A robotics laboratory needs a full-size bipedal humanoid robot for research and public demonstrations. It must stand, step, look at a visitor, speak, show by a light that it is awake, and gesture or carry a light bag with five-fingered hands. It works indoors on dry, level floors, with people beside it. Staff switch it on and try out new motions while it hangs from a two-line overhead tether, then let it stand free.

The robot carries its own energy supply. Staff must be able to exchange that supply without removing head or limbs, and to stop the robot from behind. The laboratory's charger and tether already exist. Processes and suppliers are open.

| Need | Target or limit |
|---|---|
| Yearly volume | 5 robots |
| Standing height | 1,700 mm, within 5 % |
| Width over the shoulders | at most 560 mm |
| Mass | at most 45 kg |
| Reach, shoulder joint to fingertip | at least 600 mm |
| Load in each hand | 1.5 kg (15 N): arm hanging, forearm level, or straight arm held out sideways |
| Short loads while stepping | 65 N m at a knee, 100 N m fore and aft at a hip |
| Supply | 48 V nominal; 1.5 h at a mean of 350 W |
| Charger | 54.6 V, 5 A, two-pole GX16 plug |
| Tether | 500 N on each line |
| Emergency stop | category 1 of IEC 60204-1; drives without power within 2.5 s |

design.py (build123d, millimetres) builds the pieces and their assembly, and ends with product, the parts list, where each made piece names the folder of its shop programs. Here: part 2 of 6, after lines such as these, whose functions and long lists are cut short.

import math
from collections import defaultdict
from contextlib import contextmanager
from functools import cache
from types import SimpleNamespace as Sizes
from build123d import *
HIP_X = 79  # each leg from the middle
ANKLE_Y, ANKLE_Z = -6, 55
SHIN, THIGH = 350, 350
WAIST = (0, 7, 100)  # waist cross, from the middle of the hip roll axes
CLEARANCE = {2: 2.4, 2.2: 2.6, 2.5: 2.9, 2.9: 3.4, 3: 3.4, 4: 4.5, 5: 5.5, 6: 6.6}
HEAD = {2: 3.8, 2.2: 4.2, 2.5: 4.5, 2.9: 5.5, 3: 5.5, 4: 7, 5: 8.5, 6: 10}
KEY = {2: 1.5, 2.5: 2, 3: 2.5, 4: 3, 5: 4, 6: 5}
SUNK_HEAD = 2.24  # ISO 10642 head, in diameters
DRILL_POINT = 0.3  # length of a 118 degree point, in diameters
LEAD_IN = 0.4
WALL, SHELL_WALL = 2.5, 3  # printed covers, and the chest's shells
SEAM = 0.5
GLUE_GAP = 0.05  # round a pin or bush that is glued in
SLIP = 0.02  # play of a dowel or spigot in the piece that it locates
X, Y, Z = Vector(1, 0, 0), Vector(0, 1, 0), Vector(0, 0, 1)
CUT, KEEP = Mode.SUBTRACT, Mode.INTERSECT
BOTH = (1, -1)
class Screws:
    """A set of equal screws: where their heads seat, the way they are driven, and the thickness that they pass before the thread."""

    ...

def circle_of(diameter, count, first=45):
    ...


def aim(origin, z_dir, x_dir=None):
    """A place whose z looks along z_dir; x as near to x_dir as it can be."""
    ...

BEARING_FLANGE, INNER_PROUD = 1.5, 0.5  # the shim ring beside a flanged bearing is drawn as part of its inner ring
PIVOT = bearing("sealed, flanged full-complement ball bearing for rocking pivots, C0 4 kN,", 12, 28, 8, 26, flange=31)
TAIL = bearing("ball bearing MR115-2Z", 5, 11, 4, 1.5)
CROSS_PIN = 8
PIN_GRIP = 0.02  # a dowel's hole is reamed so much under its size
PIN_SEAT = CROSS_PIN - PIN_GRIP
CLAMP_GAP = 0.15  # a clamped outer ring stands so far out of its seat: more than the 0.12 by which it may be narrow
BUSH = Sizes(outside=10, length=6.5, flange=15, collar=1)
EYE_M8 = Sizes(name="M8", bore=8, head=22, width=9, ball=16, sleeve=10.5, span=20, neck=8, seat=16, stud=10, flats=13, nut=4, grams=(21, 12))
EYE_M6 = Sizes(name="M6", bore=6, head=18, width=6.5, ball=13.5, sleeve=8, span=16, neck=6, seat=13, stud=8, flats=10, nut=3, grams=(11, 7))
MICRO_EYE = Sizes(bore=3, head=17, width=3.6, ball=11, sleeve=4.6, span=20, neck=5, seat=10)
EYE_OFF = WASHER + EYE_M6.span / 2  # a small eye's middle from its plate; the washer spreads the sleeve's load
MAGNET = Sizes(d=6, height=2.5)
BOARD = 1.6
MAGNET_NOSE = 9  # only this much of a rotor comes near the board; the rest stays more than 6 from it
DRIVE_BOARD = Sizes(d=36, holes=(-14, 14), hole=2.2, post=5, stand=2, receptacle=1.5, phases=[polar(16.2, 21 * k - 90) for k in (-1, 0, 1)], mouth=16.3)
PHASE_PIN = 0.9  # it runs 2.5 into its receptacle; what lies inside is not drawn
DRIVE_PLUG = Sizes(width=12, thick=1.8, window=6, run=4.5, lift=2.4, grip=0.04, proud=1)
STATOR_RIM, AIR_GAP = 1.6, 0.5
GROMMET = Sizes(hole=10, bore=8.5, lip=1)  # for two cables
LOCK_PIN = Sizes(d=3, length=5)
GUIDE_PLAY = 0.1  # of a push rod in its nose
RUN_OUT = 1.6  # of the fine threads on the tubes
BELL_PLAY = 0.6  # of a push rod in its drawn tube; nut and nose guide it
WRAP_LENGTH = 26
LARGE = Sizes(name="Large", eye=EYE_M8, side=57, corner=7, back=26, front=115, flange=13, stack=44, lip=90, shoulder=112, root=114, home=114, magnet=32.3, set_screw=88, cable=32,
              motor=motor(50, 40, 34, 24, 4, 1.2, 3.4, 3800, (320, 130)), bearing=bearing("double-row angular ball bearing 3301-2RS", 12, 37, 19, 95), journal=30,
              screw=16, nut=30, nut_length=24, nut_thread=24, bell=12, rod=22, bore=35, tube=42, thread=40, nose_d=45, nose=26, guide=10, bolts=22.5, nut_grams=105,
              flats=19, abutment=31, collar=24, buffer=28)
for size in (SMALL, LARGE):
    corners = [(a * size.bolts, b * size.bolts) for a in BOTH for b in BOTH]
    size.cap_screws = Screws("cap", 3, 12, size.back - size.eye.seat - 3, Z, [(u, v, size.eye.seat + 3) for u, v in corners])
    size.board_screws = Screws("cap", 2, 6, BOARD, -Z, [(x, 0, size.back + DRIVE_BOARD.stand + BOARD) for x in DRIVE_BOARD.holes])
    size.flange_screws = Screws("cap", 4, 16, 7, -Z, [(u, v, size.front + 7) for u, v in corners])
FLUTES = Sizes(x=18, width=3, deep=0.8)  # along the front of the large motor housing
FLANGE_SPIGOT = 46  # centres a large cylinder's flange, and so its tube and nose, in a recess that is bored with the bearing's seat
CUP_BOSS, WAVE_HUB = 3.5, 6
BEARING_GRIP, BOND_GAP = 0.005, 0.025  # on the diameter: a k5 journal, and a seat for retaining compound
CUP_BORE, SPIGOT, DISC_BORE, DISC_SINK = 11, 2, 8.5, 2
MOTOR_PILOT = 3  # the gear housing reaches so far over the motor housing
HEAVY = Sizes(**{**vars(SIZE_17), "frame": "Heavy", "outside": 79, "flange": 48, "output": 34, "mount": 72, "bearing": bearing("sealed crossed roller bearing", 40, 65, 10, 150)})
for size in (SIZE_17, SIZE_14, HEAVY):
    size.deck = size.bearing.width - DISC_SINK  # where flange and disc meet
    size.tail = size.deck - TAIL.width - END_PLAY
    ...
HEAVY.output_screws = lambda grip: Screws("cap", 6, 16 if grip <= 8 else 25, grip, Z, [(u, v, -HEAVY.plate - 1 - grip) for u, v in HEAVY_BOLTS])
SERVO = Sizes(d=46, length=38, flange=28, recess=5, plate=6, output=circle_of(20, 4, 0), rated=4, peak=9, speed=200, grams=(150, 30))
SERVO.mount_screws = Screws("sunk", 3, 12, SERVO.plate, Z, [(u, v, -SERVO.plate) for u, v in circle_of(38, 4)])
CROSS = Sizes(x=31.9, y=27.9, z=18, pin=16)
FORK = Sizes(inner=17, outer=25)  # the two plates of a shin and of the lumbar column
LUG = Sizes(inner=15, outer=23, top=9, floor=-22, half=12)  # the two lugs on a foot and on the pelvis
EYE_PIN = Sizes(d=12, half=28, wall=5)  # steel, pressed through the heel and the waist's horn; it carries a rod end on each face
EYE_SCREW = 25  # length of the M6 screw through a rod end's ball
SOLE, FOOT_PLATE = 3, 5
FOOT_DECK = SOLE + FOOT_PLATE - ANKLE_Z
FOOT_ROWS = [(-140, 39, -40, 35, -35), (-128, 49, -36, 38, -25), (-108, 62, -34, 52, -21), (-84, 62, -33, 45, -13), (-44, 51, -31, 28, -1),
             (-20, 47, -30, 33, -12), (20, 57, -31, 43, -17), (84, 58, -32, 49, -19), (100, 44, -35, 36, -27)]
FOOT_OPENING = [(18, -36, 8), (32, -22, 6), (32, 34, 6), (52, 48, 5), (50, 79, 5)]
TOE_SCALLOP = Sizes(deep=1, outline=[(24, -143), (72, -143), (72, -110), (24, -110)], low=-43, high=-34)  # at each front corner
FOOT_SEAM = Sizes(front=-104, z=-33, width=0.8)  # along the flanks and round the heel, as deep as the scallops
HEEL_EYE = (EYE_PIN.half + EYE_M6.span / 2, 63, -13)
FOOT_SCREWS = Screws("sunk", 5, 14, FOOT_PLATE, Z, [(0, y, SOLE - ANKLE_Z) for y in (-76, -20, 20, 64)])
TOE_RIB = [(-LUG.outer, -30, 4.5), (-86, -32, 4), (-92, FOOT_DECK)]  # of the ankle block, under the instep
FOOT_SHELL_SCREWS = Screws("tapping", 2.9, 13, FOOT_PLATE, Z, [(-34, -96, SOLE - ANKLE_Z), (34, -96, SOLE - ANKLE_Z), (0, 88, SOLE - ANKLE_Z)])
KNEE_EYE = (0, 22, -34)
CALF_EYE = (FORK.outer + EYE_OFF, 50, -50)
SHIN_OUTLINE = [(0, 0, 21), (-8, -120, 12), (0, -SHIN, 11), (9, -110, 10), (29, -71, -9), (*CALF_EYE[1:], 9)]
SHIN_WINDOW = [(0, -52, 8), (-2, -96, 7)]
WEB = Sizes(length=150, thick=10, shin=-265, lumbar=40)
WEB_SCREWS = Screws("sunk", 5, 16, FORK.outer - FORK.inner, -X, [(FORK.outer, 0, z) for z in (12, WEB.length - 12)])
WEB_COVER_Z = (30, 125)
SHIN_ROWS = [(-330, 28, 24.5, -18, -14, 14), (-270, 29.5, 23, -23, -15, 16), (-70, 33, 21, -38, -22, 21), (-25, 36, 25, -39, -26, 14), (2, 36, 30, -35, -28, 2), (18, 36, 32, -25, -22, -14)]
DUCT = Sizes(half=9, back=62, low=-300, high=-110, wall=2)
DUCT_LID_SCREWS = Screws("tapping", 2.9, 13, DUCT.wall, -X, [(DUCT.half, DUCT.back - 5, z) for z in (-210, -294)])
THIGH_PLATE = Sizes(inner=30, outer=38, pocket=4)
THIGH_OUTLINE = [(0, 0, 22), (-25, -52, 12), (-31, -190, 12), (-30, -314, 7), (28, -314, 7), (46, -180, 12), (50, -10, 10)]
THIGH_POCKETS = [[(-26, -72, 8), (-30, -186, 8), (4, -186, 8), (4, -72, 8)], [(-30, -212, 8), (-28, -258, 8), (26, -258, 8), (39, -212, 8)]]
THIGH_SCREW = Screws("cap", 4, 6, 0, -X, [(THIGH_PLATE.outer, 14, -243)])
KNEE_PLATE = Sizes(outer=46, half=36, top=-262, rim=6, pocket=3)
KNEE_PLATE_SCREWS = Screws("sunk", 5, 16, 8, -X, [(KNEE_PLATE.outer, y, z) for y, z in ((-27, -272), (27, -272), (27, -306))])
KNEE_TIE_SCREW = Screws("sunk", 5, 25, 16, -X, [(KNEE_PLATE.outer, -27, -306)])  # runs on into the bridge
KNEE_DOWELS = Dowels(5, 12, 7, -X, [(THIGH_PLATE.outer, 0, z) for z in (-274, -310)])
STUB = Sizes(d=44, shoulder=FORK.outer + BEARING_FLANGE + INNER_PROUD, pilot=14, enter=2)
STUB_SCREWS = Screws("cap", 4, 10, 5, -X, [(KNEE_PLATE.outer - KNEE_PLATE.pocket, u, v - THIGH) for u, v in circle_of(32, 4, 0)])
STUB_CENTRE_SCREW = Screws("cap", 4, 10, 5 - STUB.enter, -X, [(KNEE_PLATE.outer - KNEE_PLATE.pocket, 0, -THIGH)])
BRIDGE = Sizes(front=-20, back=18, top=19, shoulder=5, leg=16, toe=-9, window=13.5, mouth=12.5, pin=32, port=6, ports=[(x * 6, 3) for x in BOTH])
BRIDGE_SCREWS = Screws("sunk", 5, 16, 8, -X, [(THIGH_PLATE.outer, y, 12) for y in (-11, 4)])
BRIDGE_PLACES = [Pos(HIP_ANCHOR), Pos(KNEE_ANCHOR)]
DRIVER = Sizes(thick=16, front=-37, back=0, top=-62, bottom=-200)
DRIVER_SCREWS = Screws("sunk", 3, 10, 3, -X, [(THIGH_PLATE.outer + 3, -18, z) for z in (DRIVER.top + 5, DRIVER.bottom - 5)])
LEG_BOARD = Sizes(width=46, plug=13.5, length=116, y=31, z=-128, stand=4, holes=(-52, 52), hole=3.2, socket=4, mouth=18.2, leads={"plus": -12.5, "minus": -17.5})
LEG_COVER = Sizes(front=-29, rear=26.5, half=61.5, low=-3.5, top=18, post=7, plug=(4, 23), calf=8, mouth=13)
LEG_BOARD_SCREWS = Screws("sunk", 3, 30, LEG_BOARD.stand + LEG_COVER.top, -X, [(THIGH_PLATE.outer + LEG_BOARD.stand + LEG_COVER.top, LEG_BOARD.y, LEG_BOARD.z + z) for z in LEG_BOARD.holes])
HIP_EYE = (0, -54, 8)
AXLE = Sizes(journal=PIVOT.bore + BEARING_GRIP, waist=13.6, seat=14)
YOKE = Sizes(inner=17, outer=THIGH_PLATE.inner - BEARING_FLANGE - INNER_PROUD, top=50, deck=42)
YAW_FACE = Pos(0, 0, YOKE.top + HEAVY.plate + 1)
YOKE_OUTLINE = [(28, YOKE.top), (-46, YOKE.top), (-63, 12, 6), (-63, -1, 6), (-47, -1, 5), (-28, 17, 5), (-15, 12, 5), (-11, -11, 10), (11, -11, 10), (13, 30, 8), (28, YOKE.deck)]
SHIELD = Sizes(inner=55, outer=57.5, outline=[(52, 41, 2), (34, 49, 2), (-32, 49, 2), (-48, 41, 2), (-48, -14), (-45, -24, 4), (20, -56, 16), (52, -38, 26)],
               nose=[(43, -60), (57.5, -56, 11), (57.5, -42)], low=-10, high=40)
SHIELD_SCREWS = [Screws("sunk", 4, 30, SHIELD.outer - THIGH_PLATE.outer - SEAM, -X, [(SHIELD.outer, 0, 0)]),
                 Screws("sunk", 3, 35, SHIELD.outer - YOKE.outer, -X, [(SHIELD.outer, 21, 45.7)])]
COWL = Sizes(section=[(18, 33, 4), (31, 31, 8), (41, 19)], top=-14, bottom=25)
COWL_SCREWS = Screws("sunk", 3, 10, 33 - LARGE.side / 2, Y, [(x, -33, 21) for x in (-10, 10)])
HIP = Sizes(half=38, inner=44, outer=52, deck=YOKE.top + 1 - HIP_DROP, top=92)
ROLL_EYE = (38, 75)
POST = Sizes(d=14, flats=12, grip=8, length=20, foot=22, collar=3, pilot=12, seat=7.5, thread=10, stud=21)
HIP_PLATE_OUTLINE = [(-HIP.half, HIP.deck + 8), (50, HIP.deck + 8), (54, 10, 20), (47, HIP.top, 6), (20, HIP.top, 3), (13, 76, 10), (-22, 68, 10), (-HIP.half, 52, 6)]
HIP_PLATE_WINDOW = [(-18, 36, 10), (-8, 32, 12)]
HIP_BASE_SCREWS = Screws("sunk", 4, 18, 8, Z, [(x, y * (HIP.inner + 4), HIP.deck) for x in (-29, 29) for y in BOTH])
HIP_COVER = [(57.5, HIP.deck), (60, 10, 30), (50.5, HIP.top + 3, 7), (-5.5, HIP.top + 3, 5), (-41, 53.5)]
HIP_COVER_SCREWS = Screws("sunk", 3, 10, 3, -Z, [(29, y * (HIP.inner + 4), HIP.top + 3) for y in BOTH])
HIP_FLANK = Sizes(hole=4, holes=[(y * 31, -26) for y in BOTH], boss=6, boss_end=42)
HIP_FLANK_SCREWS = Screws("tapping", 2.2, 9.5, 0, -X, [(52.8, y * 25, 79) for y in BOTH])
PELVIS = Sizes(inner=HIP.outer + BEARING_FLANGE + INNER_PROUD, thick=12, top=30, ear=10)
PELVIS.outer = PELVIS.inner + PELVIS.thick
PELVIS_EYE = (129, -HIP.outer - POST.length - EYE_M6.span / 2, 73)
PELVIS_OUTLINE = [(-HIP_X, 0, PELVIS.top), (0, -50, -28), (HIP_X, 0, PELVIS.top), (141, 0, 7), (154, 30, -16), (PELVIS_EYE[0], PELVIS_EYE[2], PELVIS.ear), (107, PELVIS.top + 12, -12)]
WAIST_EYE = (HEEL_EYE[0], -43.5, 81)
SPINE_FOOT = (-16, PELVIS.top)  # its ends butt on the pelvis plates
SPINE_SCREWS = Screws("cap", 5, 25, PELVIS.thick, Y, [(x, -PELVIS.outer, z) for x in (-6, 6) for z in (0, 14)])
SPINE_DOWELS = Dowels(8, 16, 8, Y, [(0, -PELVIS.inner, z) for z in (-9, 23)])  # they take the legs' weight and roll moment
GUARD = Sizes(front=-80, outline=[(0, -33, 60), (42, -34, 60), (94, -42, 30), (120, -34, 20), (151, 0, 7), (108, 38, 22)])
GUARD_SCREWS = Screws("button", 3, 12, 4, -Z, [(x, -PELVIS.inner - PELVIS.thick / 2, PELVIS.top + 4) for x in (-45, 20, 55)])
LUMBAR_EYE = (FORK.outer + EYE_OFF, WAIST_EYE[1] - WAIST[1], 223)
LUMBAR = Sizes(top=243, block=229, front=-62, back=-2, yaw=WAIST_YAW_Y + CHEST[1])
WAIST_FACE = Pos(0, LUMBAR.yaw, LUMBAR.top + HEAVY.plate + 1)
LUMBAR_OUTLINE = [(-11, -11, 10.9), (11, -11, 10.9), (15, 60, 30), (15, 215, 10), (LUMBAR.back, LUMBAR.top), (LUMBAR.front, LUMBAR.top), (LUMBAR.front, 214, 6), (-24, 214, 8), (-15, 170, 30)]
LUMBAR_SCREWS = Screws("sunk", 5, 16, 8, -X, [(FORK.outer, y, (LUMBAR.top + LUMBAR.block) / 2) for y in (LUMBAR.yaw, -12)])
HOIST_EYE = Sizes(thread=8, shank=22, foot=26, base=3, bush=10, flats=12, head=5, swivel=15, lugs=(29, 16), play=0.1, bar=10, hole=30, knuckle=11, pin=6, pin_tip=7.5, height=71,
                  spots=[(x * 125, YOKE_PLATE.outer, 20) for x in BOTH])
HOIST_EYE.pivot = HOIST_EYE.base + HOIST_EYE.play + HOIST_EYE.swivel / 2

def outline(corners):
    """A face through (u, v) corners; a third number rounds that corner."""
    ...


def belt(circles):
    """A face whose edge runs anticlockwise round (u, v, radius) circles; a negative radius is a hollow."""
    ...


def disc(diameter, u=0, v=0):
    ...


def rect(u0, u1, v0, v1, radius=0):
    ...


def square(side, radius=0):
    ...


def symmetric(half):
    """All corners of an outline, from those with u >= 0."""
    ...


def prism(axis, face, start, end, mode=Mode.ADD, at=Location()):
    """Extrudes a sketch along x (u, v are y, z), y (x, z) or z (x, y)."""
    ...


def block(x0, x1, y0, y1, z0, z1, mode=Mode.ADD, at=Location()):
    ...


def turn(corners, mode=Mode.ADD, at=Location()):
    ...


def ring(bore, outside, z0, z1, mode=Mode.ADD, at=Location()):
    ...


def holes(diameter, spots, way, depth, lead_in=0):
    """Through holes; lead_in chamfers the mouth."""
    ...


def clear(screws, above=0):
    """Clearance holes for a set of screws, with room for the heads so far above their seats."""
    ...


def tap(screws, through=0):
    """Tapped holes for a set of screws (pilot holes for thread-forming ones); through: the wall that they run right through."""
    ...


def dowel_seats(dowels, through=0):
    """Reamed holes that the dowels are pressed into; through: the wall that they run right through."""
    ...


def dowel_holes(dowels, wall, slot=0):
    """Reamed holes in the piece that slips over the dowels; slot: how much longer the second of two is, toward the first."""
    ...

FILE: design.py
def inset(corners, wall):
    """The corners of an anticlockwise outline, moved inward by wall."""
    points, out = [Vector(c[0], c[1]) for c in corners], []
    for k, corner in enumerate(corners):
        a, b = (points[k] - points[k - 1]).normalized(), (points[(k + 1) % len(points)] - points[k]).normalized()
        p = points[k] + (Z.cross(a) + Z.cross(b)) * (wall / (1 + a.dot(b)))
        radius = corner[2] if len(corner) > 2 else 0
        out.append((p.X, p.Y, radius and max(radius - math.copysign(wall, a.cross(b).Z), 0.6)))
    return out


def skin(rows, wall=0, axis="z", smooth=False):
    """A solid lofted through (station, corners) rows; with wall, the room inside it."""
    planes = {"x": lambda s: Plane.YZ.offset(s), "y": lambda s: Plane.XZ.offset(-s), "z": lambda s: Plane.XY.offset(s)}[axis]
    return Solid.make_loft([outline(inset(corners, wall) if wall else corners).outer_wire().moved(planes(s).location) for s, corners in rows], ruled=not smooth)


def ends(rows, first, last):
    """The rows with their end stations moved: inward to leave a wall, outward to open that end."""
    return [(rows[0][0] + first, rows[0][1]), *rows[1:-1], (rows[-1][0] + last, rows[-1][1])]


def other_hand(part):
    with BuildPart() as piece:
        add(part)
        mirror(about=Plane.YZ, mode=Mode.REPLACE)
    return piece.part


# ================================================================ Standard parts

def make_screw(kind, d, length):
    r = d / 2
    shank = [(0, -length), (r, -length, 0.12 * d)]
    with BuildPart() as screw:
        if kind == "cap":
            top = d
            turn([*shank, (r, 0), (HEAD[d] / 2, 0), (HEAD[d] / 2, top, 0.1 * d), (0, top)])
        elif kind == "sunk":
            top = 0
            turn([*shank, (r, r - SUNK_HEAD * r), (SUNK_HEAD * r, 0), (0, 0)])
        elif kind == "button":
            top = 0.55 * d
            turn([*shank, (r, 0), (0.95 * d, 0), (0.95 * d, 0.1 * d), (0.75 * d, 0.35 * d), (0.42 * d, top), (0, top)])
        else:
            top = 0.82 * d
            turn([(0, -length), (0.2 * r, -length), (r, 0.8 * d - length), (r, 0), (HEAD[d] / 2, 0), (HEAD[d] / 2, top, 0.3 * d), (0, top)])
        key = KEY[d] if kind == "cap" else 0.62 * d
        prism("z", outline(circle_of(key / math.cos(math.pi / 6), 6)), top - 0.4 * d, top, CUT)
    return screw.part


def make_set_screw(d, length):
    with BuildPart() as screw:
        turn([(0, -length), (d / 2, -length, 0.15 * d), (d / 2, 0), (0, 0)])
        prism("z", outline(circle_of(0.58 * d, 6)), -0.5 * d, 0, CUT)
    return screw.part


def make_dowel(d, length):
    with BuildPart() as pin:
        turn([(0, 0), (d / 2, 0, 0.1 * d), (d / 2, length, 0.1 * d), (0, length)])
    return pin.part


def make_nut(eye):
    with BuildPart() as nut:
        prism("z", outline(circle_of(eye.flats / math.cos(math.pi / 6), 6, 0)), 0, eye.nut)
        ring(0, eye.bore, 0, eye.nut, CUT)
    return nut.part


def make_lock_nut(size):
    with BuildPart() as nut:
        add(make_nut(size))
        turn([(size.bore / 2, size.nut), (size.crown / 2, size.nut), (size.crown / 2, size.height, 0.9), (size.bore / 2, size.height)])  # it holds the nylon ring
    return nut.part


def make_hoist_eye_bolt():
    """With its bush, whose foot bears on z = 0."""
    h = HOIST_EYE
    neck = h.base + h.swivel + 2 * h.play
    with BuildPart() as bolt:
        turn([(0, -h.shank), (h.thread / 2, -h.shank, 0.8), (h.thread / 2, 0), (h.foot / 2, 0), (h.foot / 2, h.base), (h.bush / 2, h.base), (h.bush / 2, neck), (0, neck)])
        prism("z", outline(circle_of(h.flats / math.cos(math.pi / 6), 6, 0)), neck, neck + h.head)
    return bolt.part


def make_hoist_eye_swivel():
    """It turns about z on the bolt's bush; the eye's pins lie on x."""
    h = HOIST_EYE
    with BuildPart() as swivel:
        Cylinder(h.foot / 2, h.swivel)
        Box(*h.lugs, h.swivel)
        Hole(h.bush / 2 + h.play)
        for side in BOTH:
            prism("x", disc(h.pin + 2 * h.play), side * (h.pin_tip - h.play), side * h.hole / 2, CUT)
    return swivel.part


def make_hoist_eye():
    """The bail: it folds about x, and stands along z."""
    h = HOIST_EYE
    half = (h.hole + h.bar) / 2
    leg = h.height - h.pivot - half - h.bar / 2
    with BuildPart() as eye:
        revolve(disc(h.bar, half).moved(Pos(0, 0, leg)), Axis((0, 0, leg), -Y), 180)
        for side in BOTH:
            prism("z", disc(h.bar, side * half), 0, leg)
            prism("x", disc(h.knuckle), side * (half - h.bar / 2 - h.play), side * (half + h.bar / 2 + h.play))
            prism("x", disc(h.pin), side * h.pin_tip, side * half)
    return eye.part


def make_spring_pin(d, length):
    with BuildPart() as pin:
        ring(0.6 * d, d + 0.06, 0, length)
        block(-0.2, 0.2, 0, d, 0, length, CUT)
    return pin.part


def make_grommet(hole, bore, length):
    """Its lip lies on z = 0."""
    with BuildPart() as grommet:
        ring(bore, hole - GLUE_GAP, 0.1 - length, 0)
        ring(bore, hole + GROMMET.lip, 0, GROMMET.lip)
    return grommet.part


def make_outer_ring(bearing):
    b, race = bearing, (bearing.bore + bearing.outside) / 4
    with BuildPart() as outer:
        ring(2 * race + 0.1, b.outside, 0, b.width)
        if b.flange:
            ring(b.outside - 1, b.flange, 0, BEARING_FLANGE)
        ring(2 * race, 2 * race + (b.outside - b.bore) / 4, 0, 0.3, CUT)
        ring(2 * race, 2 * race + (b.outside - b.bore) / 4, b.width - 0.3, b.width, CUT)
    return outer.part


def make_inner_ring(bearing):
    b, race, proud = bearing, (bearing.bore + bearing.outside) / 4, INNER_PROUD * bool(bearing.flange)
    land = race - (b.outside - b.bore) / 8
    with BuildPart() as inner:
        turn([(b.bore / 2, -proud), (land, -proud), (land, 0.6), (race, 0.6), (race, b.width - 0.6), (land, b.width - 0.6), (land, b.width), (b.bore / 2, b.width)])
    return inner.part


def make_bush(length=BUSH.length):
    with BuildPart() as bush:
        ring(CROSS_PIN + 0.04, BUSH.outside, 0, length)
        ring(CROSS_PIN + 0.04, BUSH.flange, -BUSH.collar, 0)
    return bush.part


def eye_feature(eye, at=Location(), way=-1):
    """The head of a rod end at the origin, its bore along y, its neck along z."""
    prism("y", disc(eye.head), -eye.width / 2, eye.width / 2, at=at)
    ring(0, eye.neck, way * (eye.head / 2 - 1), way * eye.seat, at=at)
    add(Solid.make_sphere(eye.ball / 2 + 0.03).moved(at), mode=CUT)


def make_rod_end(eye):
    with BuildPart() as body:
        eye_feature(eye)
        ring(0, eye.bore, -eye.seat - eye.stud, -eye.seat)
    return body.part


def make_eye_ball(eye):
    with BuildPart() as ball:
        Sphere(eye.ball / 2, rotation=(90, 0, 0))
        prism("y", disc(eye.sleeve), -eye.span / 2, eye.span / 2)
        prism("y", disc(eye.bore + 0.04), -eye.span, eye.span, CUT)
    return ball.part


def make_spacer(bore, outside, length):
    with BuildPart() as spacer:
        turn([(bore / 2, 0), (outside / 2, 0, LEAD_IN), (outside / 2, length, LEAD_IN), (bore / 2, length)])
    return spacer.part


def eye_screws(faces, way):
    """The screws of small rod ends that bear on these faces."""
    return Screws("cap", EYE_M6.bore, EYE_SCREW, EYE_M6.span, way, [Vector(p) - way * EYE_M6.span for p in faces])


def make_eye_pin():
    p = EYE_PIN
    with BuildPart() as pin:
        turn([(0, -p.half), (p.d / 2, -p.half, LEAD_IN), (p.d / 2, p.half, LEAD_IN), (0, p.half)])
        for side in BOTH:
            tap(eye_screws([Z * (side * p.half)], -Z * side))
    return pin.part


def make_eye_post():
    """Its foot bears on z = 0. Two flats take a spanner while the nut is drawn up."""
    p, pilot = POST, (POST.pilot - SLIP) / 2
    with BuildPart() as post:
        turn([(0, -p.stud), (p.thread / 2, -p.stud, 1), (p.thread / 2, -p.seat), (pilot, -p.seat, LEAD_IN), (pilot, 0), (p.foot / 2, 0), (p.foot / 2, p.collar, LEAD_IN),
              (p.d / 2, p.collar, 1.5), (p.d / 2, p.length, LEAD_IN), (0, p.length)])
        for side in BOTH:
            block(-p.d, p.d, side * p.flats / 2, side * p.d, p.length - p.grip, p.length, CUT)
        tap(eye_screws([Z * p.length], -Z))
    return post.part


def make_washer(bore, outside, thick):
    with BuildPart() as washer:
        ring(bore, outside, 0, thick)
    return washer.part


def make_magnet():
    with BuildPart() as magnet:
        ring(0, MAGNET.d, 0, MAGNET.height)
    return magnet.part


# ================================================================ Motors and boards of the drives

def make_stator(motor):
    m = motor
    with BuildPart() as stator:
        ring(m.gap, m.outside, 0, m.stack)
        ring(m.gap + 1, m.outside - 2 * STATOR_RIM, -m.winding, m.stack + m.winding)
        end = m.stack + m.winding if m.pins > 0 else -m.winding
        for spot in DRIVE_BOARD.phases * bool(m.pins):
            prism("z", disc(PHASE_PIN, *spot), end, end + m.pins)
    return stator.part


def make_rotor(motor):
    with BuildPart() as rotor:
        ring(motor.bore, motor.gap - 2 * AIR_GAP, 0, motor.stack)
    return rotor.part


def make_encoder_board():
    with BuildPart() as board:
        ring(0, DRIVE_BOARD.d, 0, BOARD)
        holes(DRIVE_BOARD.hole, [(x, 0, 0) for x in DRIVE_BOARD.holes], Z, BOARD)
    return board.part


def make_drive_board():
    """The same disc, with holes for the phase pins' receptacles."""
    with BuildPart() as board:
        add(make_encoder_board())
        holes(DRIVE_BOARD.receptacle, DRIVE_BOARD.phases, Z, BOARD)
    return board.part


def plug_window(station, grip=0):
    return belt([(side * DRIVE_PLUG.run, station, (DRIVE_PLUG.window + grip) / 2) for side in BOTH])


def make_drive_plug(motor, across):
    """y runs outward from the drive's axis, z away from the board; across: the housing's width. What lies inside the socket is not drawn"""
    p, boot = DRIVE_PLUG, motor.outside / 2 - 0.5
    with BuildPart() as plug:
        prism("y", plug_window(0, p.grip), boot, across / 2 + p.proud)
        block(-p.width / 2 + 0.5, p.width / 2 - 0.5, DRIVE_BOARD.mouth + 0.2, boot, 0.2 - p.lift, 0.2 - p.lift + p.thick)
    return plug.part


def board_posts(z, way):
    """Two posts for the round board, rising from the face z along way."""
    for x in DRIVE_BOARD.holes:
        prism("z", disc(DRIVE_BOARD.post, x, 0), z, z + way * DRIVE_BOARD.stand)


# ================================================================ Ball-screw cylinders; z runs from the rear eye to the rod

def make_cylinder_cap(c):
    with BuildPart() as cap:
        prism("z", square(c.side, c.corner), c.eye.seat, c.back)
        board_posts(c.back, 1)
        holes(c.eye.bore, [(0, 0, c.eye.seat)], Z, c.back - c.eye.seat)
        clear(c.cap_screws, c.cap_screws.d)
        tap(c.board_screws)
        if c.flange:
            tap(COWL_SCREWS)
    return cap.part


def make_cylinder_housing(c):
    m, b, seat = c.motor, c.bearing, c.stack + c.motor.stack
    floor, face, recess = c.shoulder - CLAMP_GAP, c.front - CLAMP_GAP, (FLANGE_SPIGOT + SLIP) / 2
    mouth = [(b.outside / 2, floor, LEAD_IN), (recess, floor), (recess, face - LEAD_IN), (recess + LEAD_IN, face), (recess + LEAD_IN, c.front)] if c.flange else [
        (b.outside / 2, c.shoulder - 0.3), (c.thread / 2, c.shoulder - 0.3), (c.thread / 2, c.front - RUN_OUT), (c.thread / 2 + 0.2, c.front - RUN_OUT), (c.thread / 2 + 0.2, c.front)]
    with BuildPart() as housing:
        prism("z", square(c.side, c.corner), c.back, c.front - CLAMP_GAP * bool(c.flange))
        turn([(0, c.back), (m.outside / 2 + 0.5, c.back), (m.outside / 2 + 0.025, c.back + 0.5), (m.outside / 2 + 0.025, seat), (m.outside / 2 - 1, seat),
              (m.outside / 2 - 1, c.lip), (c.abutment / 2, c.lip), (c.abutment / 2, c.shoulder - b.width), (b.outside / 2, c.shoulder - b.width),
              *mouth, (0, c.front)], CUT)
        tap(c.cap_screws)
        if c.flange:
            holes(GROMMET.hole, [(0, c.side / 2, c.cable)], -Y, c.side / 2)
            tap(c.flange_screws)
            for side in BOTH:
                block(side * FLUTES.x - FLUTES.width / 2, side * FLUTES.x + FLUTES.width / 2, -c.side, FLUTES.deep - c.side / 2, c.back, c.front, CUT)
        else:
            prism("y", plug_window(c.cable), 0, c.side, CUT)
    return housing.part


def make_cylinder_flange(c):
    end = c.front + c.flange
    with BuildPart() as flange:
        prism("z", square(c.side, c.corner), c.front, end)
        turn([(0, c.shoulder), (FLANGE_SPIGOT / 2, c.shoulder, LEAD_IN), (FLANGE_SPIGOT / 2, c.front), (0, c.front)])
        ring(0, c.abutment, c.shoulder, end, CUT)
        ring(0, c.thread, c.root, end, CUT)
        ring(0, c.thread + 0.4, end - RUN_OUT, end, CUT)
        clear(c.flange_screws, c.flange)
    return flange.part


def make_rotor_hub(c):
    m, top, seat = c.motor, c.shoulder - c.bearing.width, c.stack + c.motor.stack
    with BuildPart() as hub:
        turn([(0, c.magnet + MAGNET.height), (MAGNET.d / 2 + 0.025, c.magnet + MAGNET.height), (MAGNET.d / 2 + 0.025, c.magnet + 1), (MAGNET_NOSE / 2, c.magnet + 1, LEAD_IN),
              (MAGNET_NOSE / 2, c.stack - 0.5), (m.bore / 2 - 0.015, c.stack - 0.5, LEAD_IN), (m.bore / 2 - 0.015, seat), (m.bore / 2 + 2, seat), (m.bore / 2 + 2, top - 0.6), (c.bearing.bore / 2 + 2, top - 0.6), (c.bearing.bore / 2 + 2, top),
              (c.bearing.bore / 2, top), (c.bearing.bore / 2, top - c.journal - 2), (c.bearing.bore / 2 - 0.5, top - c.journal - 2), (c.bearing.bore / 2 - 0.5, top - c.journal - 4),
              (0, top - c.journal - 4 - DRILL_POINT * (c.bearing.bore - 1))])
        holes(3, [(0, 0, c.set_screw)], X, m.bore)
    return hub.part


def make_ball_screw(c, nose):
    end = nose - c.guide - 6
    with BuildPart() as screw:
        turn([(0, c.shoulder - c.bearing.width - c.journal), (c.bearing.bore / 2, c.shoulder - c.bearing.width - c.journal, 0.5), (c.bearing.bore / 2, c.home),
              (c.screw / 2, c.home), (c.screw / 2, end, 0.5), (0, end)])
    return screw.part


def make_screw_collar(c):
    """A hardened ring between the screw's shoulder and the bearing."""
    return make_washer(c.bearing.bore + 0.04, c.collar, c.home - c.shoulder)


def make_buffer(c, length, front):
    """The rear one sits on the screw, the front one on the push rod."""
    return make_washer(*((c.rod + 0.1, c.bore - 3) if front else (c.screw + 0.1, c.buffer)), length)


def make_ball_nut(c):
    with BuildPart() as nut:
        ring(c.screw + 0.1, c.nut, 0, c.nut_length)
        ring(c.screw + 0.1, c.nut_thread, c.nut_length, c.nut_length + c.bell - 5)
    return nut.part


def make_push_rod(c, tip):
    """z = 0 at the back of the nut, which screws into its bell. Two flats slide in the nose and take the screw's torque, or a spanner."""
    start, end = c.nut_length, tip - c.home
    bell, room, floor = (c.bore - BELL_PLAY) / 2, c.screw / 2 + 0.5, end - c.eye.stud - 2
    with BuildPart() as rod:
        turn([(c.nut_thread / 2, start), (bell, start, LEAD_IN), (bell, start + c.bell, LEAD_IN), (c.rod / 2 - GUIDE_PLAY / 4, start + c.bell),
              (c.rod / 2 - GUIDE_PLAY / 4, end, LEAD_IN), (c.eye.bore / 2, end), (c.eye.bore / 2, floor + DRILL_POINT * (2 * room - c.eye.bore)), (room, floor),
              (room, start + c.bell - 2), (c.nut_thread / 2, start + c.bell - 2)])
        for side in BOTH:
            block(-c.rod, c.rod, side * (c.flats / 2 - GUIDE_PLAY / 4), side * c.rod, start + c.bell, end, CUT)
    return rod.part


def lock_hole(c, nose):
    # drilled through nose and tube when they are screwed home; here each has it beforehand
    holes(LOCK_PIN.d, [(0, -c.nose_d / 2, nose - (c.nose + c.guide) / 2)], Y, c.nose_d / 2)


def make_cylinder_tube(c, nose):
    """Each end has a plain pilot, which passes the run-out of the thread that it enters."""
    start, end, pilot = c.front + c.flange + 0.2, nose - c.guide, c.thread / 2 - 0.6
    with BuildPart() as tube:
        turn([(c.bore / 2, c.root), (pilot, c.root), (pilot, c.root + RUN_OUT), (c.thread / 2, c.root + RUN_OUT + 0.6), (c.thread / 2, start), (c.tube / 2, start),
              (c.tube / 2, nose - c.nose - 0.2), (c.thread / 2, nose - c.nose - 0.2), (c.thread / 2, end - RUN_OUT - 0.6), (pilot, end - RUN_OUT), (pilot, end), (c.bore / 2, end)])
        lock_hole(c, nose)
    return tube.part


def nose_bore(c):
    return disc(c.rod + GUIDE_PLAY / 2) & rect(-c.rod, c.rod, -c.flats / 2 - GUIDE_PLAY / 4, c.flats / 2 + GUIDE_PLAY / 4)


def make_nose_cap(c):
    """Acetal: it guides the rod and keeps it from turning. A pin locks the nose itself."""
    with BuildPart() as nose:
        turn([(c.thread / 2, RUN_OUT - c.nose), (c.thread / 2 + 0.2, RUN_OUT - c.nose), (c.thread / 2 + 0.2, -c.nose), (c.nose_d / 2, -c.nose),
              (c.nose_d / 2, 0, 1.5), (0, 0), (0, -c.guide), (c.thread / 2, -c.guide)])
        prism("z", nose_bore(c), -c.guide, 0, CUT)
        lock_hole(c, 0)
    return nose.part


def make_cable_wrap():
    with BuildPart() as wrap:
        ring(LARGE.tube, LARGE.tube + 1.2, 0, WRAP_LENGTH)
    return wrap.part


# ================================================================ Strain-wave joints; z runs from the mounting face to the motor

def make_gear_housing(g):
    """One bore centres both the circular spline and the motor housing."""
    b, top = g.bearing, g.spline + g.width + MOTOR_PILOT
    with BuildPart() as housing:
        turn([(b.outside / 2, CLAMP_GAP, LEAD_IN), (g.outside / 2, CLAMP_GAP, LEAD_IN), (g.outside / 2, top, LEAD_IN), (g.spline_d / 2 + 0.01, top, LEAD_IN),
              (g.spline_d / 2 + 0.01, g.spline), (g.teeth / 2 + 1, g.spline), (g.teeth / 2 + 1, b.width + 3), (b.outside / 2 - 1.5, b.width + 3),
              (b.outside / 2 - 1.5, b.width), (b.outside / 2, b.width)])
        tap(g.mount_screws)
        tap(g.tie_screws)
    return housing.part


def make_output_flange(g):
    b, face = g.bearing, -g.plate - 1
    with BuildPart() as flange:
        turn([(TAIL.outside / 2 - 1.5, face), (g.flange / 2, face, LEAD_IN), (g.flange / 2, -0.5), (b.bore / 2 + 2, -0.5), (b.bore / 2 + 2, 0), (b.bore / 2, 0),
              (b.bore / 2, g.deck, LEAD_IN), (TAIL.outside / 2, g.deck), (TAIL.outside / 2, g.tail), (TAIL.outside / 2 - 1.5, g.tail)])
        tap(g.output_screws(0), through=(g.deck - face) * (g is HEAVY))
        tap(g.cup_screws)
        dowel_seats(g.cup_dowels)
        dowel_seats(g.output_dowels)
    return flange.part


def make_bearing_disc(g):
    """Lies flat on the flange, clamps the output bearing's inner ring, shuts the tail bearing in, and centres the flexspline."""
    b, spigot, high = g.bearing, CUP_BORE / 2 - 0.005, g.cup + SPIGOT
    boss = b.bore / 2 - 0.005  # its height is turned to suit the measured ring, for 0.02 of nip
    with BuildPart() as plate:
        turn([(DISC_BORE / 2, g.deck), (boss, g.deck, 0.3), (boss, b.width), (b.bore / 2 + 2, b.width), (b.bore / 2 + 2, g.cup), (spigot, g.cup), (spigot, high, 0.3), (DISC_BORE / 2, high)])
        holes(CLEARANCE[3], [(p.X, p.Y, g.cup) for p in g.cup_screws.seats], -Z, g.cup - g.deck)
        dowel_holes(g.cup_dowels, g.cup - g.deck)
    return plate.part


def make_circular_spline(g):
    with BuildPart() as spline:
        ring(g.teeth + 0.1, g.spline_d, g.spline, g.spline + g.width)  # the fine teeth are drawn as smooth faces
        holes(3.5, [(u, v, g.spline) for u, v in circle_of(g.tie_circle, g.spline_holes, 0)], Z, g.width)
    return spline.part


def make_flexspline(g):
    r, top = g.teeth / 2 - 0.1, g.spline + g.width
    with BuildPart() as cup:
        turn([(CUP_BORE / 2, g.cup), (g.boss / 2, g.cup), (g.boss / 2, g.cup + 1), (r, g.cup + 1, 1.5), (r, top), (r - 0.7, top), (r - 0.7, g.cup + 1.7, 1.2),
              (g.boss / 2, g.cup + 1.7), (g.boss / 2, g.cup + CUP_BOSS), (CUP_BORE / 2, g.cup + CUP_BOSS)])
        holes(3.5, g.cup_screws.seats, -Z, CUP_BOSS)
        dowel_holes(g.cup_dowels, g.cup + CUP_BOSS - g.deck)
    return cup.part


def make_wave_generator(g):
    with BuildPart() as plug:
        ring(g.shaft.bore, g.teeth - 1.7, g.spline, g.spline + g.width - 0.3)
        ring(0.76 * g.teeth, 0.88 * g.teeth, g.spline + g.width / 2, g.spline + g.width, CUT)
        ring(g.shaft.bore, g.shaft.bore + 9, g.spline - WAVE_HUB, g.spline + g.width + 0.5)
        ring(g.shaft.bore, g.shaft.bore + 2, g.spline, g.hub)
        holes(3, [(0, 0, g.spline - WAVE_HUB / 2)], X, g.shaft.bore + 2)
    return plug.part


def make_motor_housing(g):
    m, b, start, seat = g.motor, g.shaft, g.spline + g.width, (g.shaft.outside + BOND_GAP) / 2
    with BuildPart() as housing:
        turn([(g.teeth / 2 + 0.5, start), (g.spline_d / 2, start, LEAD_IN), (g.spline_d / 2, g.back), (m.outside / 2 + 0.025, g.back, LEAD_IN), (m.outside / 2 + 0.025, g.stack),
              (m.outside / 2 - 1, g.stack), (m.outside / 2 - 1, g.hub + b.width), (seat, g.hub + b.width, 0.3),
              (seat, g.hub), (b.outside / 2 - 1, g.hub), (b.outside / 2 - 1, start + 1), (g.teeth / 2 + 0.5, start + 1)])
        clear(g.tie_screws)
        prism("y", plug_window(g.cable), 0, g.spline_d, CUT)
    return housing.part


def make_rotor_shaft(g):
    m, b, start, step, end = g.motor, g.shaft, g.spline - WAVE_HUB - 0.5, g.hub + g.shaft.width, g.stack + g.motor.stack + 0.5
    tail, plug, journal = (TAIL.bore + BEARING_GRIP) / 2, (b.bore - BOND_GAP) / 2, (b.bore + BEARING_GRIP) / 2
    with BuildPart() as shaft:
        turn([(0, g.tail), (tail, g.tail, 0.3), (tail, start), (plug, start, 0.2), (plug, g.hub - 0.5), (journal, g.hub), (journal, step), (b.bore / 2 + 1, step),
              (b.bore / 2 + 1, step + 0.8), (m.bore / 2 + 1.5, step + 0.8), (m.bore / 2 + 1.5, g.stack), (m.bore / 2 - 0.015, g.stack), (m.bore / 2 - 0.015, end, LEAD_IN),
              (MAGNET_NOSE / 2, end), (MAGNET_NOSE / 2, g.magnet + 1.5, LEAD_IN), (MAGNET.d / 2 + 0.025, g.magnet + 1.5), (MAGNET.d / 2 + 0.025, g.magnet), (0, g.magnet)])
    return shaft.part


def make_motor_cap(g):
    with BuildPart() as cap:
        ring(0, g.spline_d, g.back, g.length)
        board_posts(g.back, -1)
        clear(g.tie_screws)
        tap(g.board_screws, DRIVE_BOARD.stand + g.length - g.back)
    return cap.part


# ================================================================ Bought servos

def make_servo_case():
    with BuildPart() as case:
        turn([(0, SERVO.recess), (SERVO.flange / 2 + 0.05, SERVO.recess), (SERVO.flange / 2 + 0.05, 0), (SERVO.d / 2, 0, 0.5), (SERVO.d / 2, SERVO.length, 2), (0, SERVO.length)])
        holes(3, [(p.X, p.Y, 0) for p in SERVO.mount_screws.seats], Z, 7)
    return case.part


def make_servo_output():
    with BuildPart() as output:
        ring(0, SERVO.flange, -SERVO.plate - 1, SERVO.recess - 0.05)
        holes(3, [(u, v, -SERVO.plate - 1) for u, v in SERVO.output], Z, 8)
    return output.part


def make_micro_case(m):
    """z runs from the rear eye to the rod."""
    with BuildPart() as case:
        eye_feature(MICRO_EYE, way=1)
        prism("z", square(m.side, 4.5), MICRO_EYE.seat, m.case)
        ring(0, m.rod + 0.06, m.case - m.stroke - 12, m.case, CUT)
    return case.part


def make_micro_rod(m):
    """The rod's eye is the origin."""
    with BuildPart() as rod:
        eye_feature(MICRO_EYE)
        ring(0, m.rod, -MICRO_EYE.seat - m.stroke - 12, -MICRO_EYE.seat)
    return rod.part


# ================================================================ Foot and ankle

def foot_plan():
    return outline(symmetric([(half, y) for y, half, *_ in FOOT_ROWS]))

def make_sole():
    with BuildPart() as sole:
        prism("z", foot_plan(), -ANKLE_Z, SOLE - ANKLE_Z)
        holes(8, FOOT_SHELL_SCREWS.seats, -Z, SOLE)
        holes(12, FOOT_SCREWS.seats, -Z, SOLE)  # the whole foot comes off the ankle by these
    return sole.part


def make_foot_plate():
    with BuildPart() as plate:
        prism("z", foot_plan(), SOLE - ANKLE_Z, FOOT_DECK)
        for side in BOTH:
            prism("z", belt([(side * 30, 70, 14), (side * 30, 18, 12)]), -ANKLE_Z, 0, CUT)
        clear(FOOT_SCREWS)
        clear(FOOT_SHELL_SCREWS)
    return plate.part


def make_foot_shell():
    def rows(floor):
        return [(y, symmetric([(half, floor), (half, skirt, 4), (crown, top, 4)])) for y, half, skirt, crown, top in FOOT_ROWS]
    with BuildPart() as shell:
        add(skin(rows(FOOT_DECK), axis="y"))
        add(skin(ends(rows(FOOT_DECK - 2 * WALL), 4, -4), WALL, "y"), mode=CUT)
        under = skin(ends(rows(FOOT_DECK - 2 * WALL), TOE_SCALLOP.deep, -TOE_SCALLOP.deep), TOE_SCALLOP.deep, "y")
        add(Solid.extrude(rect(-80, 80, FOOT_SEAM.front, 120).moved(Pos(0, 0, FOOT_SEAM.z)), Z * FOOT_SEAM.width).cut(under), mode=CUT)
        for side in BOTH:
            corner = outline([(side * x, y) for x, y in TOE_SCALLOP.outline]).moved(Pos(0, 0, TOE_SCALLOP.low))
            add(Solid.extrude(corner, Z * (TOE_SCALLOP.high - TOE_SCALLOP.low)).cut(under), mode=CUT)
        for p in FOOT_SHELL_SCREWS.seats:
            prism("z", disc(9, p.X, p.Y), FOOT_DECK, -18.5 if p.Y < 0 else -22.5)
        prism("z", outline(symmetric(FOOT_OPENING)), FOOT_DECK, 10, CUT)
        tap(FOOT_SHELL_SCREWS)
    return shell.part


def lugs(y, z):
    """Corners of the two lugs that carry a cross at (y, z), from the rear to the front."""
    top, floor = z + LUG.top, z + LUG.floor
    return [(y + LUG.outer, top), (y + LUG.inner, top), (y + LUG.inner, floor, 4.5), (y - LUG.inner, floor, 4.5), (y - LUG.inner, top), (y - LUG.outer, top)]


def make_ankle_block():
    (_, y, z), lug = HEEL_EYE, EYE_PIN.d / 2 + EYE_PIN.wall
    with BuildPart() as mount:
        prism("x", outline([(y + lug + 1, FOOT_DECK), (y + lug, z + lug, 10), (y - lug, z + lug, 10), (y - 14, -30, 4.5), (LUG.outer, -30, 4.5), *lugs(0, 0), *TOE_RIB]), -LUG.half, LUG.half)
        holes(PIN_SEAT, [(0, -LUG.outer, 0)], Y, 2 * LUG.outer)
        holes(EYE_PIN.d - PIN_GRIP, [(LUG.half, y, z)], -X, 2 * LUG.half, LEAD_IN)
        tap(FOOT_SCREWS)
    return mount.part


def make_cross():
    with BuildPart() as cross:
        prism("z", rect(-CROSS.x / 2, CROSS.x / 2, -CROSS.y / 2, CROSS.y / 2, 4), -CROSS.z / 2, CROSS.z / 2)
        holes(BUSH.outside, [(-CROSS.x / 2, 0, 0)], X, CROSS.x)
        holes(BUSH.outside, [(0, -CROSS.y / 2, 0)], Y, CROSS.y)
    return cross.part


# ================================================================ Shin

def make_shin_plate(side):
    inner, outer = side * FORK.inner, side * FORK.outer
    with BuildPart() as plate:
        prism("x", belt(SHIN_OUTLINE), inner, outer)
        prism("x", belt(SHIN_WINDOW), inner, outer, CUT)
        holes(PIVOT.seat, [(outer, 0, 0)], -side * X, 8, LEAD_IN)
        holes(PIN_SEAT, [(outer, 0, -SHIN), (outer, *KNEE_EYE[1:])], -side * X, 8, LEAD_IN)
        holes(EYE_M6.bore, [(outer, *CALF_EYE[1:])], -side * X, 8)
        clear(WEB_SCREWS.mirrored(side).seen_from(Pos(0, 0, -WEB.shin)))
    return plate.part


def shin_front(z):
    (z0, _, _, y0, *_), (z1, _, _, y1, *_) = SHIN_ROWS[1:3]
    return y0 + (y1 - y0) * (z - z0) / (z1 - z0)


def shin_cover_screws():
    """The upper screw sits in a deep pocket."""
    return Screws("sunk", 3, 25, 17, Y, [(0, -17 - WEB.thick / 2, WEB.shin + z) for z in WEB_COVER_Z])


def duct_screws():
    return Screws("sunk", 3, 10, 3, -Y, [(0, WEB.thick / 2 + 3, WEB.shin + z) for z in (50, 105)])


def make_web():
    with BuildPart() as web:
        block(-FORK.inner, FORK.inner, -WEB.thick / 2, WEB.thick / 2, 0, WEB.length)
        for side in BOTH:
            tap(WEB_SCREWS.mirrored(side))
        for screws in (shin_cover_screws(), duct_screws()):
            tap(screws.seen_from(Pos(0, 0, WEB.shin)), WEB.thick)
    return web.part


def make_shin_cover():
    def rows(beyond):
        return [(z, symmetric([(flat, front, 2), (half, chamfer, 2), (half, rear + beyond)])) for z, half, flat, front, chamfer, rear in SHIN_ROWS]
    screws = shin_cover_screws()
    with BuildPart() as cover:
        add(skin(rows(0)))
        add(skin(ends(rows(2 * WALL), -0.1, 0.1), WALL), mode=CUT)
        for p in screws.seats:
            prism("y", disc(11, 0, p.Z), shin_front(p.Z) + 1.5, -WEB.thick / 2)
        for side in BOTH:
            prism("x", disc(STUB.d + 6), side * (FORK.outer + 1), side * 40, CUT)
        block(-20, 20, -30, 0, -340, -324, CUT)
        clear(screws, 20)
    return cover.part


def make_calf_duct():
    """Holds the slack of the ankle cylinders' leads between the shin plates."""
    d, screws, rim = DUCT, duct_screws(), DUCT.half - DUCT.wall
    with BuildPart() as duct:
        prism("x", duct_outline(), -d.half, rim)
        prism("x", rect(WEB.thick / 2 + 3, d.back - d.wall, d.low + d.wall, d.high), -rim, rim, CUT)
        for p in DUCT_LID_SCREWS.seats:
            prism("x", disc(8, p.Y, p.Z), -rim, rim)
        tap(DUCT_LID_SCREWS)
        clear(screws, d.back)
    return duct.part


def duct_outline():
    return outline([(WEB.thick / 2, DUCT.low), (DUCT.back, DUCT.low, 4), (DUCT.back, DUCT.high), (WEB.thick / 2, DUCT.high)])


def make_duct_lid():
    with BuildPart() as lid:
        prism("x", duct_outline(), DUCT.half - DUCT.wall, DUCT.half)
        clear(DUCT_LID_SCREWS)
    return lid.part


# ================================================================ Thigh

def bridge_screws():
    """The screws of the lower and of the upper bridge; the knee plate's tie screw is the lower one's first."""
    lower, upper = (BRIDGE_SCREWS.seen_from(place.inverse()) for place in BRIDGE_PLACES)
    lower.seats = lower.seats[1:]
    return lower, upper


def make_thigh_plate(side):
    t = THIGH_PLATE
    with BuildPart() as plate:
        prism("x", belt(THIGH_OUTLINE), side * t.inner, side * t.outer)
        for pocket in THIGH_POCKETS:
            prism("x", outline(pocket), side * t.inner, side * (t.inner + t.pocket), CUT)
        holes(PIVOT.seat, [(side * t.inner, 0, 0)], side * X, 8, LEAD_IN)
        dowel_seats(KNEE_DOWELS.mirrored(side), 8)
        for screws in (KNEE_PLATE_SCREWS, DRIVER_SCREWS, LEG_BOARD_SCREWS, THIGH_SCREW):
            tap(screws.mirrored(side), 8)
        for screws in (*bridge_screws(), KNEE_TIE_SCREW):
            clear(screws.mirrored(side))
    return plate.part


def make_knee_plate():
    k = KNEE_PLATE
    with BuildPart() as plate:
        prism("x", belt([(0, -THIGH, k.half), (k.half - 6, k.top - 6, 6), (6 - k.half, k.top - 6, 6)]), THIGH_PLATE.outer, k.outer)
        wide, narrow, top = k.half - k.rim, k.half - 16, k.top - k.rim
        prism("x", outline(symmetric([(wide, -THIGH - wide, wide - 0.1), (wide, -318, 3.5), (narrow, -314, 3.5), (narrow, top, 3.5)])), k.outer - k.pocket, k.outer, CUT)
        clear(KNEE_PLATE_SCREWS)
        clear(KNEE_TIE_SCREW)
        clear(STUB_SCREWS)
        clear(STUB_CENTRE_SCREW)
        holes(STUB.pilot, [(THIGH_PLATE.outer, 0, -THIGH)], X, STUB.enter + 0.2)
        dowel_holes(KNEE_DOWELS, 8)
    return plate.part


def make_knee_stub():
    """z runs outward from the middle of the knee."""
    pilot, end = (STUB.pilot - SLIP) / 2, THIGH_PLATE.outer + STUB.enter
    with BuildPart() as stub:
        turn([(0, FORK.inner + 1), (PIVOT.bore / 2, FORK.inner + 1, LEAD_IN), (PIVOT.bore / 2, STUB.shoulder), (STUB.d / 2, STUB.shoulder, LEAD_IN),
              (STUB.d / 2, THIGH_PLATE.outer, LEAD_IN), (pilot, THIGH_PLATE.outer), (pilot, end, LEAD_IN), (0, end)])
        tap(STUB_SCREWS.seen_from(aim((0, 0, -THIGH), X)))
        tap(STUB_CENTRE_SCREW.seen_from(aim((0, 0, -THIGH), X)))
    return stub.part


def make_thigh_bridge():
    """A closed frame that ties the thigh plates together and holds a cylinder's eye at the origin."""
    b, half, gap = BRIDGE, THIGH_PLATE.inner, EYE_M8.span / 2
    with BuildPart() as bridge:
        prism("y", outline(symmetric([(b.leg, b.toe), (b.leg, b.shoulder, 4.5), (half, b.shoulder), (half, b.top)])), b.front, b.back)
        prism("z", rect(-gap, gap, -b.window, b.window, 4.5), b.toe, b.top, CUT)
        prism("z", rect(-b.mouth, b.mouth, -b.window - 2, b.window, 4.5), 9, b.top, CUT)
        holes(PIN_SEAT, [(-half, 0, 0)], X, 2 * half)
        holes(b.port, [(x, b.front, z) for x, z in b.ports], Y, -b.front)
        for side in BOTH:
            tap(BRIDGE_SCREWS.mirrored(side))
            tap(KNEE_TIE_SCREW.mirrored(side).seen_from(BRIDGE_PLACES[0]))
    return bridge.part


def make_servo_driver():
    """The box lies on z = 0, with a fixing ear at each end."""
    d = DRIVER
    half, length = (d.back - d.front) / 2, (d.top - d.bottom) / 2
    with BuildPart() as driver:
        prism("z", rect(-half, half, -length, length, 3), 0, d.thick)
        prism("z", rect(-8, 8, -length - 10, length + 10, 3), 0, 3)
        for y in (-42, -24, 24, 42):
            block(-half, 4 - half, y - 7, y + 7, 4, 12, CUT)
            block(half - 4, half, y - 7, y + 7, 4, 12, CUT)
        clear(DRIVER_SCREWS.seen_from(driver_place(1)))
    return driver.part


def driver_place(side):
    return aim((side * THIGH_PLATE.outer, DRIVER_SCREWS.seats[0].Y, (DRIVER.top + DRIVER.bottom) / 2), side * X, Y)


def make_leg_board_cover():
    """In the frame of its board, on either thigh plate. The servo driver's box shuts its open front but for 3.5, which foam tape fills; the tape is not drawn."""
    c = LEG_COVER
    with BuildPart() as cover:
        block(c.front, c.rear, -c.half, c.half, c.low, c.top)
        block(c.front - 1, c.rear - WALL, WALL - c.half, c.half - WALL, c.low - 1, c.top - WALL, CUT)
        block(*c.plug, -c.half - 1, c.half + 1, c.low - 1, c.mouth, CUT)
        block(c.rear - WALL - 1, c.rear + 1, -c.calf, c.calf, c.low - 1, c.mouth, CUT)
        for y in LEG_BOARD.holes:
            prism("z", disc(c.post, 0, y), BOARD, c.top - WALL)
        clear(LEG_BOARD_SCREWS.seen_from(aim((THIGH_PLATE.outer + LEG_BOARD.stand, LEG_BOARD.y, LEG_BOARD.z), X, Y)))
    return cover.part


def make_leg_board():
    b = LEG_BOARD
    with BuildPart() as board:
        prism("z", rect(-b.width / 2, b.width / 2, -b.length / 2, b.length / 2), 0, BOARD)
        holes(b.hole, [(0, y, 0) for y in b.holes], Z, BOARD)
    return board.part


# ================================================================ Hip

def make_hip_yoke():
    with BuildPart() as yoke:
        prism("x", outline(YOKE_OUTLINE), -YOKE.outer, YOKE.outer)
        prism("y", rect(-YOKE.inner, YOKE.inner, -30, YOKE.deck, 3), -70, 40, CUT)
        holes(AXLE.seat - PIN_GRIP, [(YOKE.outer, 0, 0)], -X, YOKE.outer, LEAD_IN)
        holes(PIVOT.bore, [(-YOKE.outer, 0, 0)], X, YOKE.outer)
        holes(PIN_SEAT, [(-YOKE.outer, *HIP_EYE[1:])], X, 2 * YOKE.outer)
        clear(yoke_screws())
        dowel_holes(HEAVY.output_dowels.seen_from(YAW_FACE.inverse()), YOKE.top - YOKE.deck)
        for side in BOTH:
            tap(SHIELD_SCREWS[1].mirrored(side))
    return yoke.part


def yoke_screws():
    return HEAVY.output_screws(YOKE.top - YOKE.deck).seen_from(YAW_FACE.inverse())


def make_hip_axle():
    """Its seat is pressed into one cheek until its shoulder meets the other."""
    half, journal, waist, seat = THIGH_PLATE.outer + SEAM, AXLE.journal / 2, AXLE.waist / 2, AXLE.seat / 2
    with BuildPart() as axle:
        turn([(0, -half), (journal, -half, LEAD_IN), (journal, -YOKE.inner), (waist, -YOKE.inner), (waist, YOKE.inner - 1), (seat, YOKE.inner), (seat, YOKE.outer),
              (journal, YOKE.outer), (journal, half, LEAD_IN), (0, half)])
        for side in BOTH:
            tap(SHIELD_SCREWS[0].mirrored(side).seen_from(aim((0, 0, 0), X)))
    return axle.part


def make_hip_shield(side):
    s = SHIELD
    with BuildPart() as shield:
        prism("x", outline(s.outline), side * s.inner, side * s.outer)
        curl = [*s.nose, (s.inner, s.nose[2][1]), (s.inner, s.nose[1][1] + 2, s.nose[1][2] - WALL), (s.nose[0][0], s.nose[0][1] + WALL)]
        prism("z", outline([(side * x, *rest) for x, *rest in curl]), s.low, s.high)
        prism("x", rect(-30, 32, YOKE.deck + 1, 49), side * (YOKE.outer + 12), side * s.inner)
        prism("x", rect(12, 30, YOKE.deck, 49), side * YOKE.outer, side * s.inner)
        prism("x", disc(14), side * (THIGH_PLATE.outer + SEAM), side * s.inner)
        for screws in SHIELD_SCREWS:
            clear(screws.mirrored(side))
    return shield.part


def make_hip_cowl():
    """In the frame of the hip cylinder, whose -y is the robot's front."""
    half = [(x, -front, *rest) for x, front, *rest in COWL.section]
    back = [(x - 0.4 * WALL, y + 1.1 * WALL, *rest) for x, y, *rest in reversed(half)]
    corners = symmetric([(0, half[0][1]), *half, *back, (0, back[-1][1])])
    with BuildPart() as cowl:
        prism("z", outline([c for c in corners if c[0]]), COWL.top, COWL.bottom)
        block(-15, 15, half[0][1] + 1, -LARGE.side / 2, LARGE.eye.seat, COWL.bottom)
        clear(COWL_SCREWS)
    return cowl.part


def make_hip_base():
    with BuildPart() as base:
        block(-HIP.half, HIP.half, -HIP.outer - 1, HIP.outer + 1, HIP.deck, HIP.deck + 8)
        drive_seat(HEAVY, Pos(0, 0, HIP.deck + 8))
        clear(HIP_BASE_SCREWS)
    return base.part


def drive_seat(g, place):
    """The bore and the screw holes in the plate that carries a joint drive at place."""
    ring(0, g.flange + 2 if g is SERVO else g.bearing.outside - 6, -g.plate, 0, CUT, place)
    clear(g.mount_screws.seen_from(place.inverse()))


def make_hip_plate():
    """Front and rear plates of both hips are alike; it lies about y = 0."""
    middle = HIP.inner + 4
    with BuildPart() as plate:
        prism("y", outline(HIP_PLATE_OUTLINE), -4, 4)
        prism("y", belt(HIP_PLATE_WINDOW), -4, 4, CUT)
        holes(PIVOT.bore - PIN_GRIP, [(0, -4, 0)], Y, 8)
        holes(POST.pilot, [(ROLL_EYE[0], -4, ROLL_EYE[1])], Y, 8)
        for screws in (HIP_BASE_SCREWS, HIP_COVER_SCREWS):
            tap(Screws(screws.kind, screws.d, screws.length, screws.grip, screws.way, [p - Y * middle for p in screws.seats if p.Y > 0]))
    return plate.part


def make_hip_cover():
    closed = [*HIP_COVER, (-41, HIP.deck)]
    with BuildPart() as cover:
        prism("y", outline(closed), -HIP.outer, HIP.outer)
        chamfer([e for e in cover.edges() if abs(e.center().Y) > HIP.outer - 0.1 and e.center().Z > HIP.deck + 1 and e.center().X > -40], 1.2)
        prism("y", outline(inset([(HIP_COVER[0][0], HIP.deck - 10), *HIP_COVER[1:], (-41, HIP.deck - 10)], 3)), -60, 60, CUT)
        block(-50, -36, -60, 60, -60, 54, CUT)
        for end in BOTH:  # room for the waist's rod ends
            block(-50, 22, end * 31, end * 60, 40, 100, CUT)
        for p in HIP_FLANK_SCREWS.seats:
            prism("x", disc(HIP_FLANK.boss, p.Y, p.Z), HIP_FLANK.boss_end, p.X)
        holes(HIP_FLANK.hole, [(62, y, z) for y, z in HIP_FLANK.holes], -X, 12)
        tap(HIP_FLANK_SCREWS, HIP_FLANK_SCREWS.seats[0].X - HIP_FLANK.boss_end)
        clear(HIP_COVER_SCREWS)
    return cover.part


# ================================================================ Pelvis

def make_pelvis_plate():
    """The front one; turned half round, the rear one. A boss on its ear anchors the roll cylinder of the far hip."""
    p, (x, y, z) = PELVIS, PELVIS_EYE
    with BuildPart() as plate:
        prism("y", belt(PELVIS_OUTLINE), -p.outer, -p.inner)
        prism("y", disc(2 * p.ear, x, z), y + EYE_OFF, -p.outer)
        holes(PIVOT.seat, [(side * HIP_X, -p.inner, 0) for side in BOTH], -Y, p.thick, LEAD_IN)
        holes(EYE_M6.bore, [(x, -p.inner, z)], -Y, -y - p.inner)
        clear(SPINE_SCREWS)
        dowel_holes(SPINE_DOWELS, p.thick)
        tap(GUARD_SCREWS)
    return plate.part


def make_pelvis_spine():
    (_, y, z), (_, eye_y, eye_z), (low, high), end = WAIST, WAIST_EYE, SPINE_FOOT, PELVIS.inner
    lug = EYE_PIN.d / 2 + EYE_PIN.wall
    with BuildPart() as spine:
        prism("x", outline([(-end, low), (end, low), (end, high), (end - 4, high, 8), (y + LUG.outer, 42, 8), *lugs(y, z), (y - LUG.outer, eye_z + 5, 4.5), (eye_y - lug, eye_z + lug + 2, 10),
                            (eye_y - lug, eye_z - lug + 2, 10), (-24, 48, 10), (4 - end, high, 8), (-end, high)]), -LUG.half, LUG.half)
        prism("x", belt([(0, 14, 20), (4, 50, 13)]), -LUG.half, LUG.half, CUT)
        holes(PIN_SEAT, [(0, y - LUG.outer, z)], Y, 2 * LUG.outer)
        holes(EYE_PIN.d - PIN_GRIP, [(LUG.half, eye_y, eye_z)], -X, 2 * LUG.half, LEAD_IN)
        for face in (Location(), Rot(0, 0, 180)):
            tap(SPINE_SCREWS.seen_from(face))
            dowel_seats(SPINE_DOWELS.seen_from(face))
    return spine.part


def make_pelvis_guard():
    corners = symmetric(GUARD.outline)
    with BuildPart() as guard:
        add(skin([(GUARD.front, inset(corners, 2)), (GUARD.front + 2, corners), (-PELVIS.outer, corners)], axis="y"))
        prism("y", outline(inset(corners, WALL)), GUARD.front + 3, -PELVIS.outer, CUT)
        block(-60, 64, -PELVIS.outer - 4, -PELVIS.outer, PELVIS.top, 37)
        block(-60, 64, -PELVIS.outer, -PELVIS.inner, PELVIS.top, PELVIS.top + 4)
        clear(GUARD_SCREWS, 6)
    return guard.part


# ================================================================ Lumbar column and chest frame

def make_lumbar_plate(side):
    with BuildPart() as plate:
        prism("x", outline(LUMBAR_OUTLINE), side * FORK.inner, side * FORK.outer)
        holes(PIN_SEAT, [(side * FORK.outer, 0, 0)], -X * side, 8, LEAD_IN)
        holes(EYE_M6.bore, [(side * FORK.outer, *LUMBAR_EYE[1:])], -X * side, 8)
        clear(WEB_SCREWS.mirrored(side).seen_from(Pos(0, 0, -WEB.lumbar)))
        clear(LUMBAR_SCREWS.mirrored(side))
    return plate.part


def lumbar_drive_screws():
    return HEAVY.output_screws(LUMBAR.top - LUMBAR.block).seen_from(WAIST_FACE.inverse())
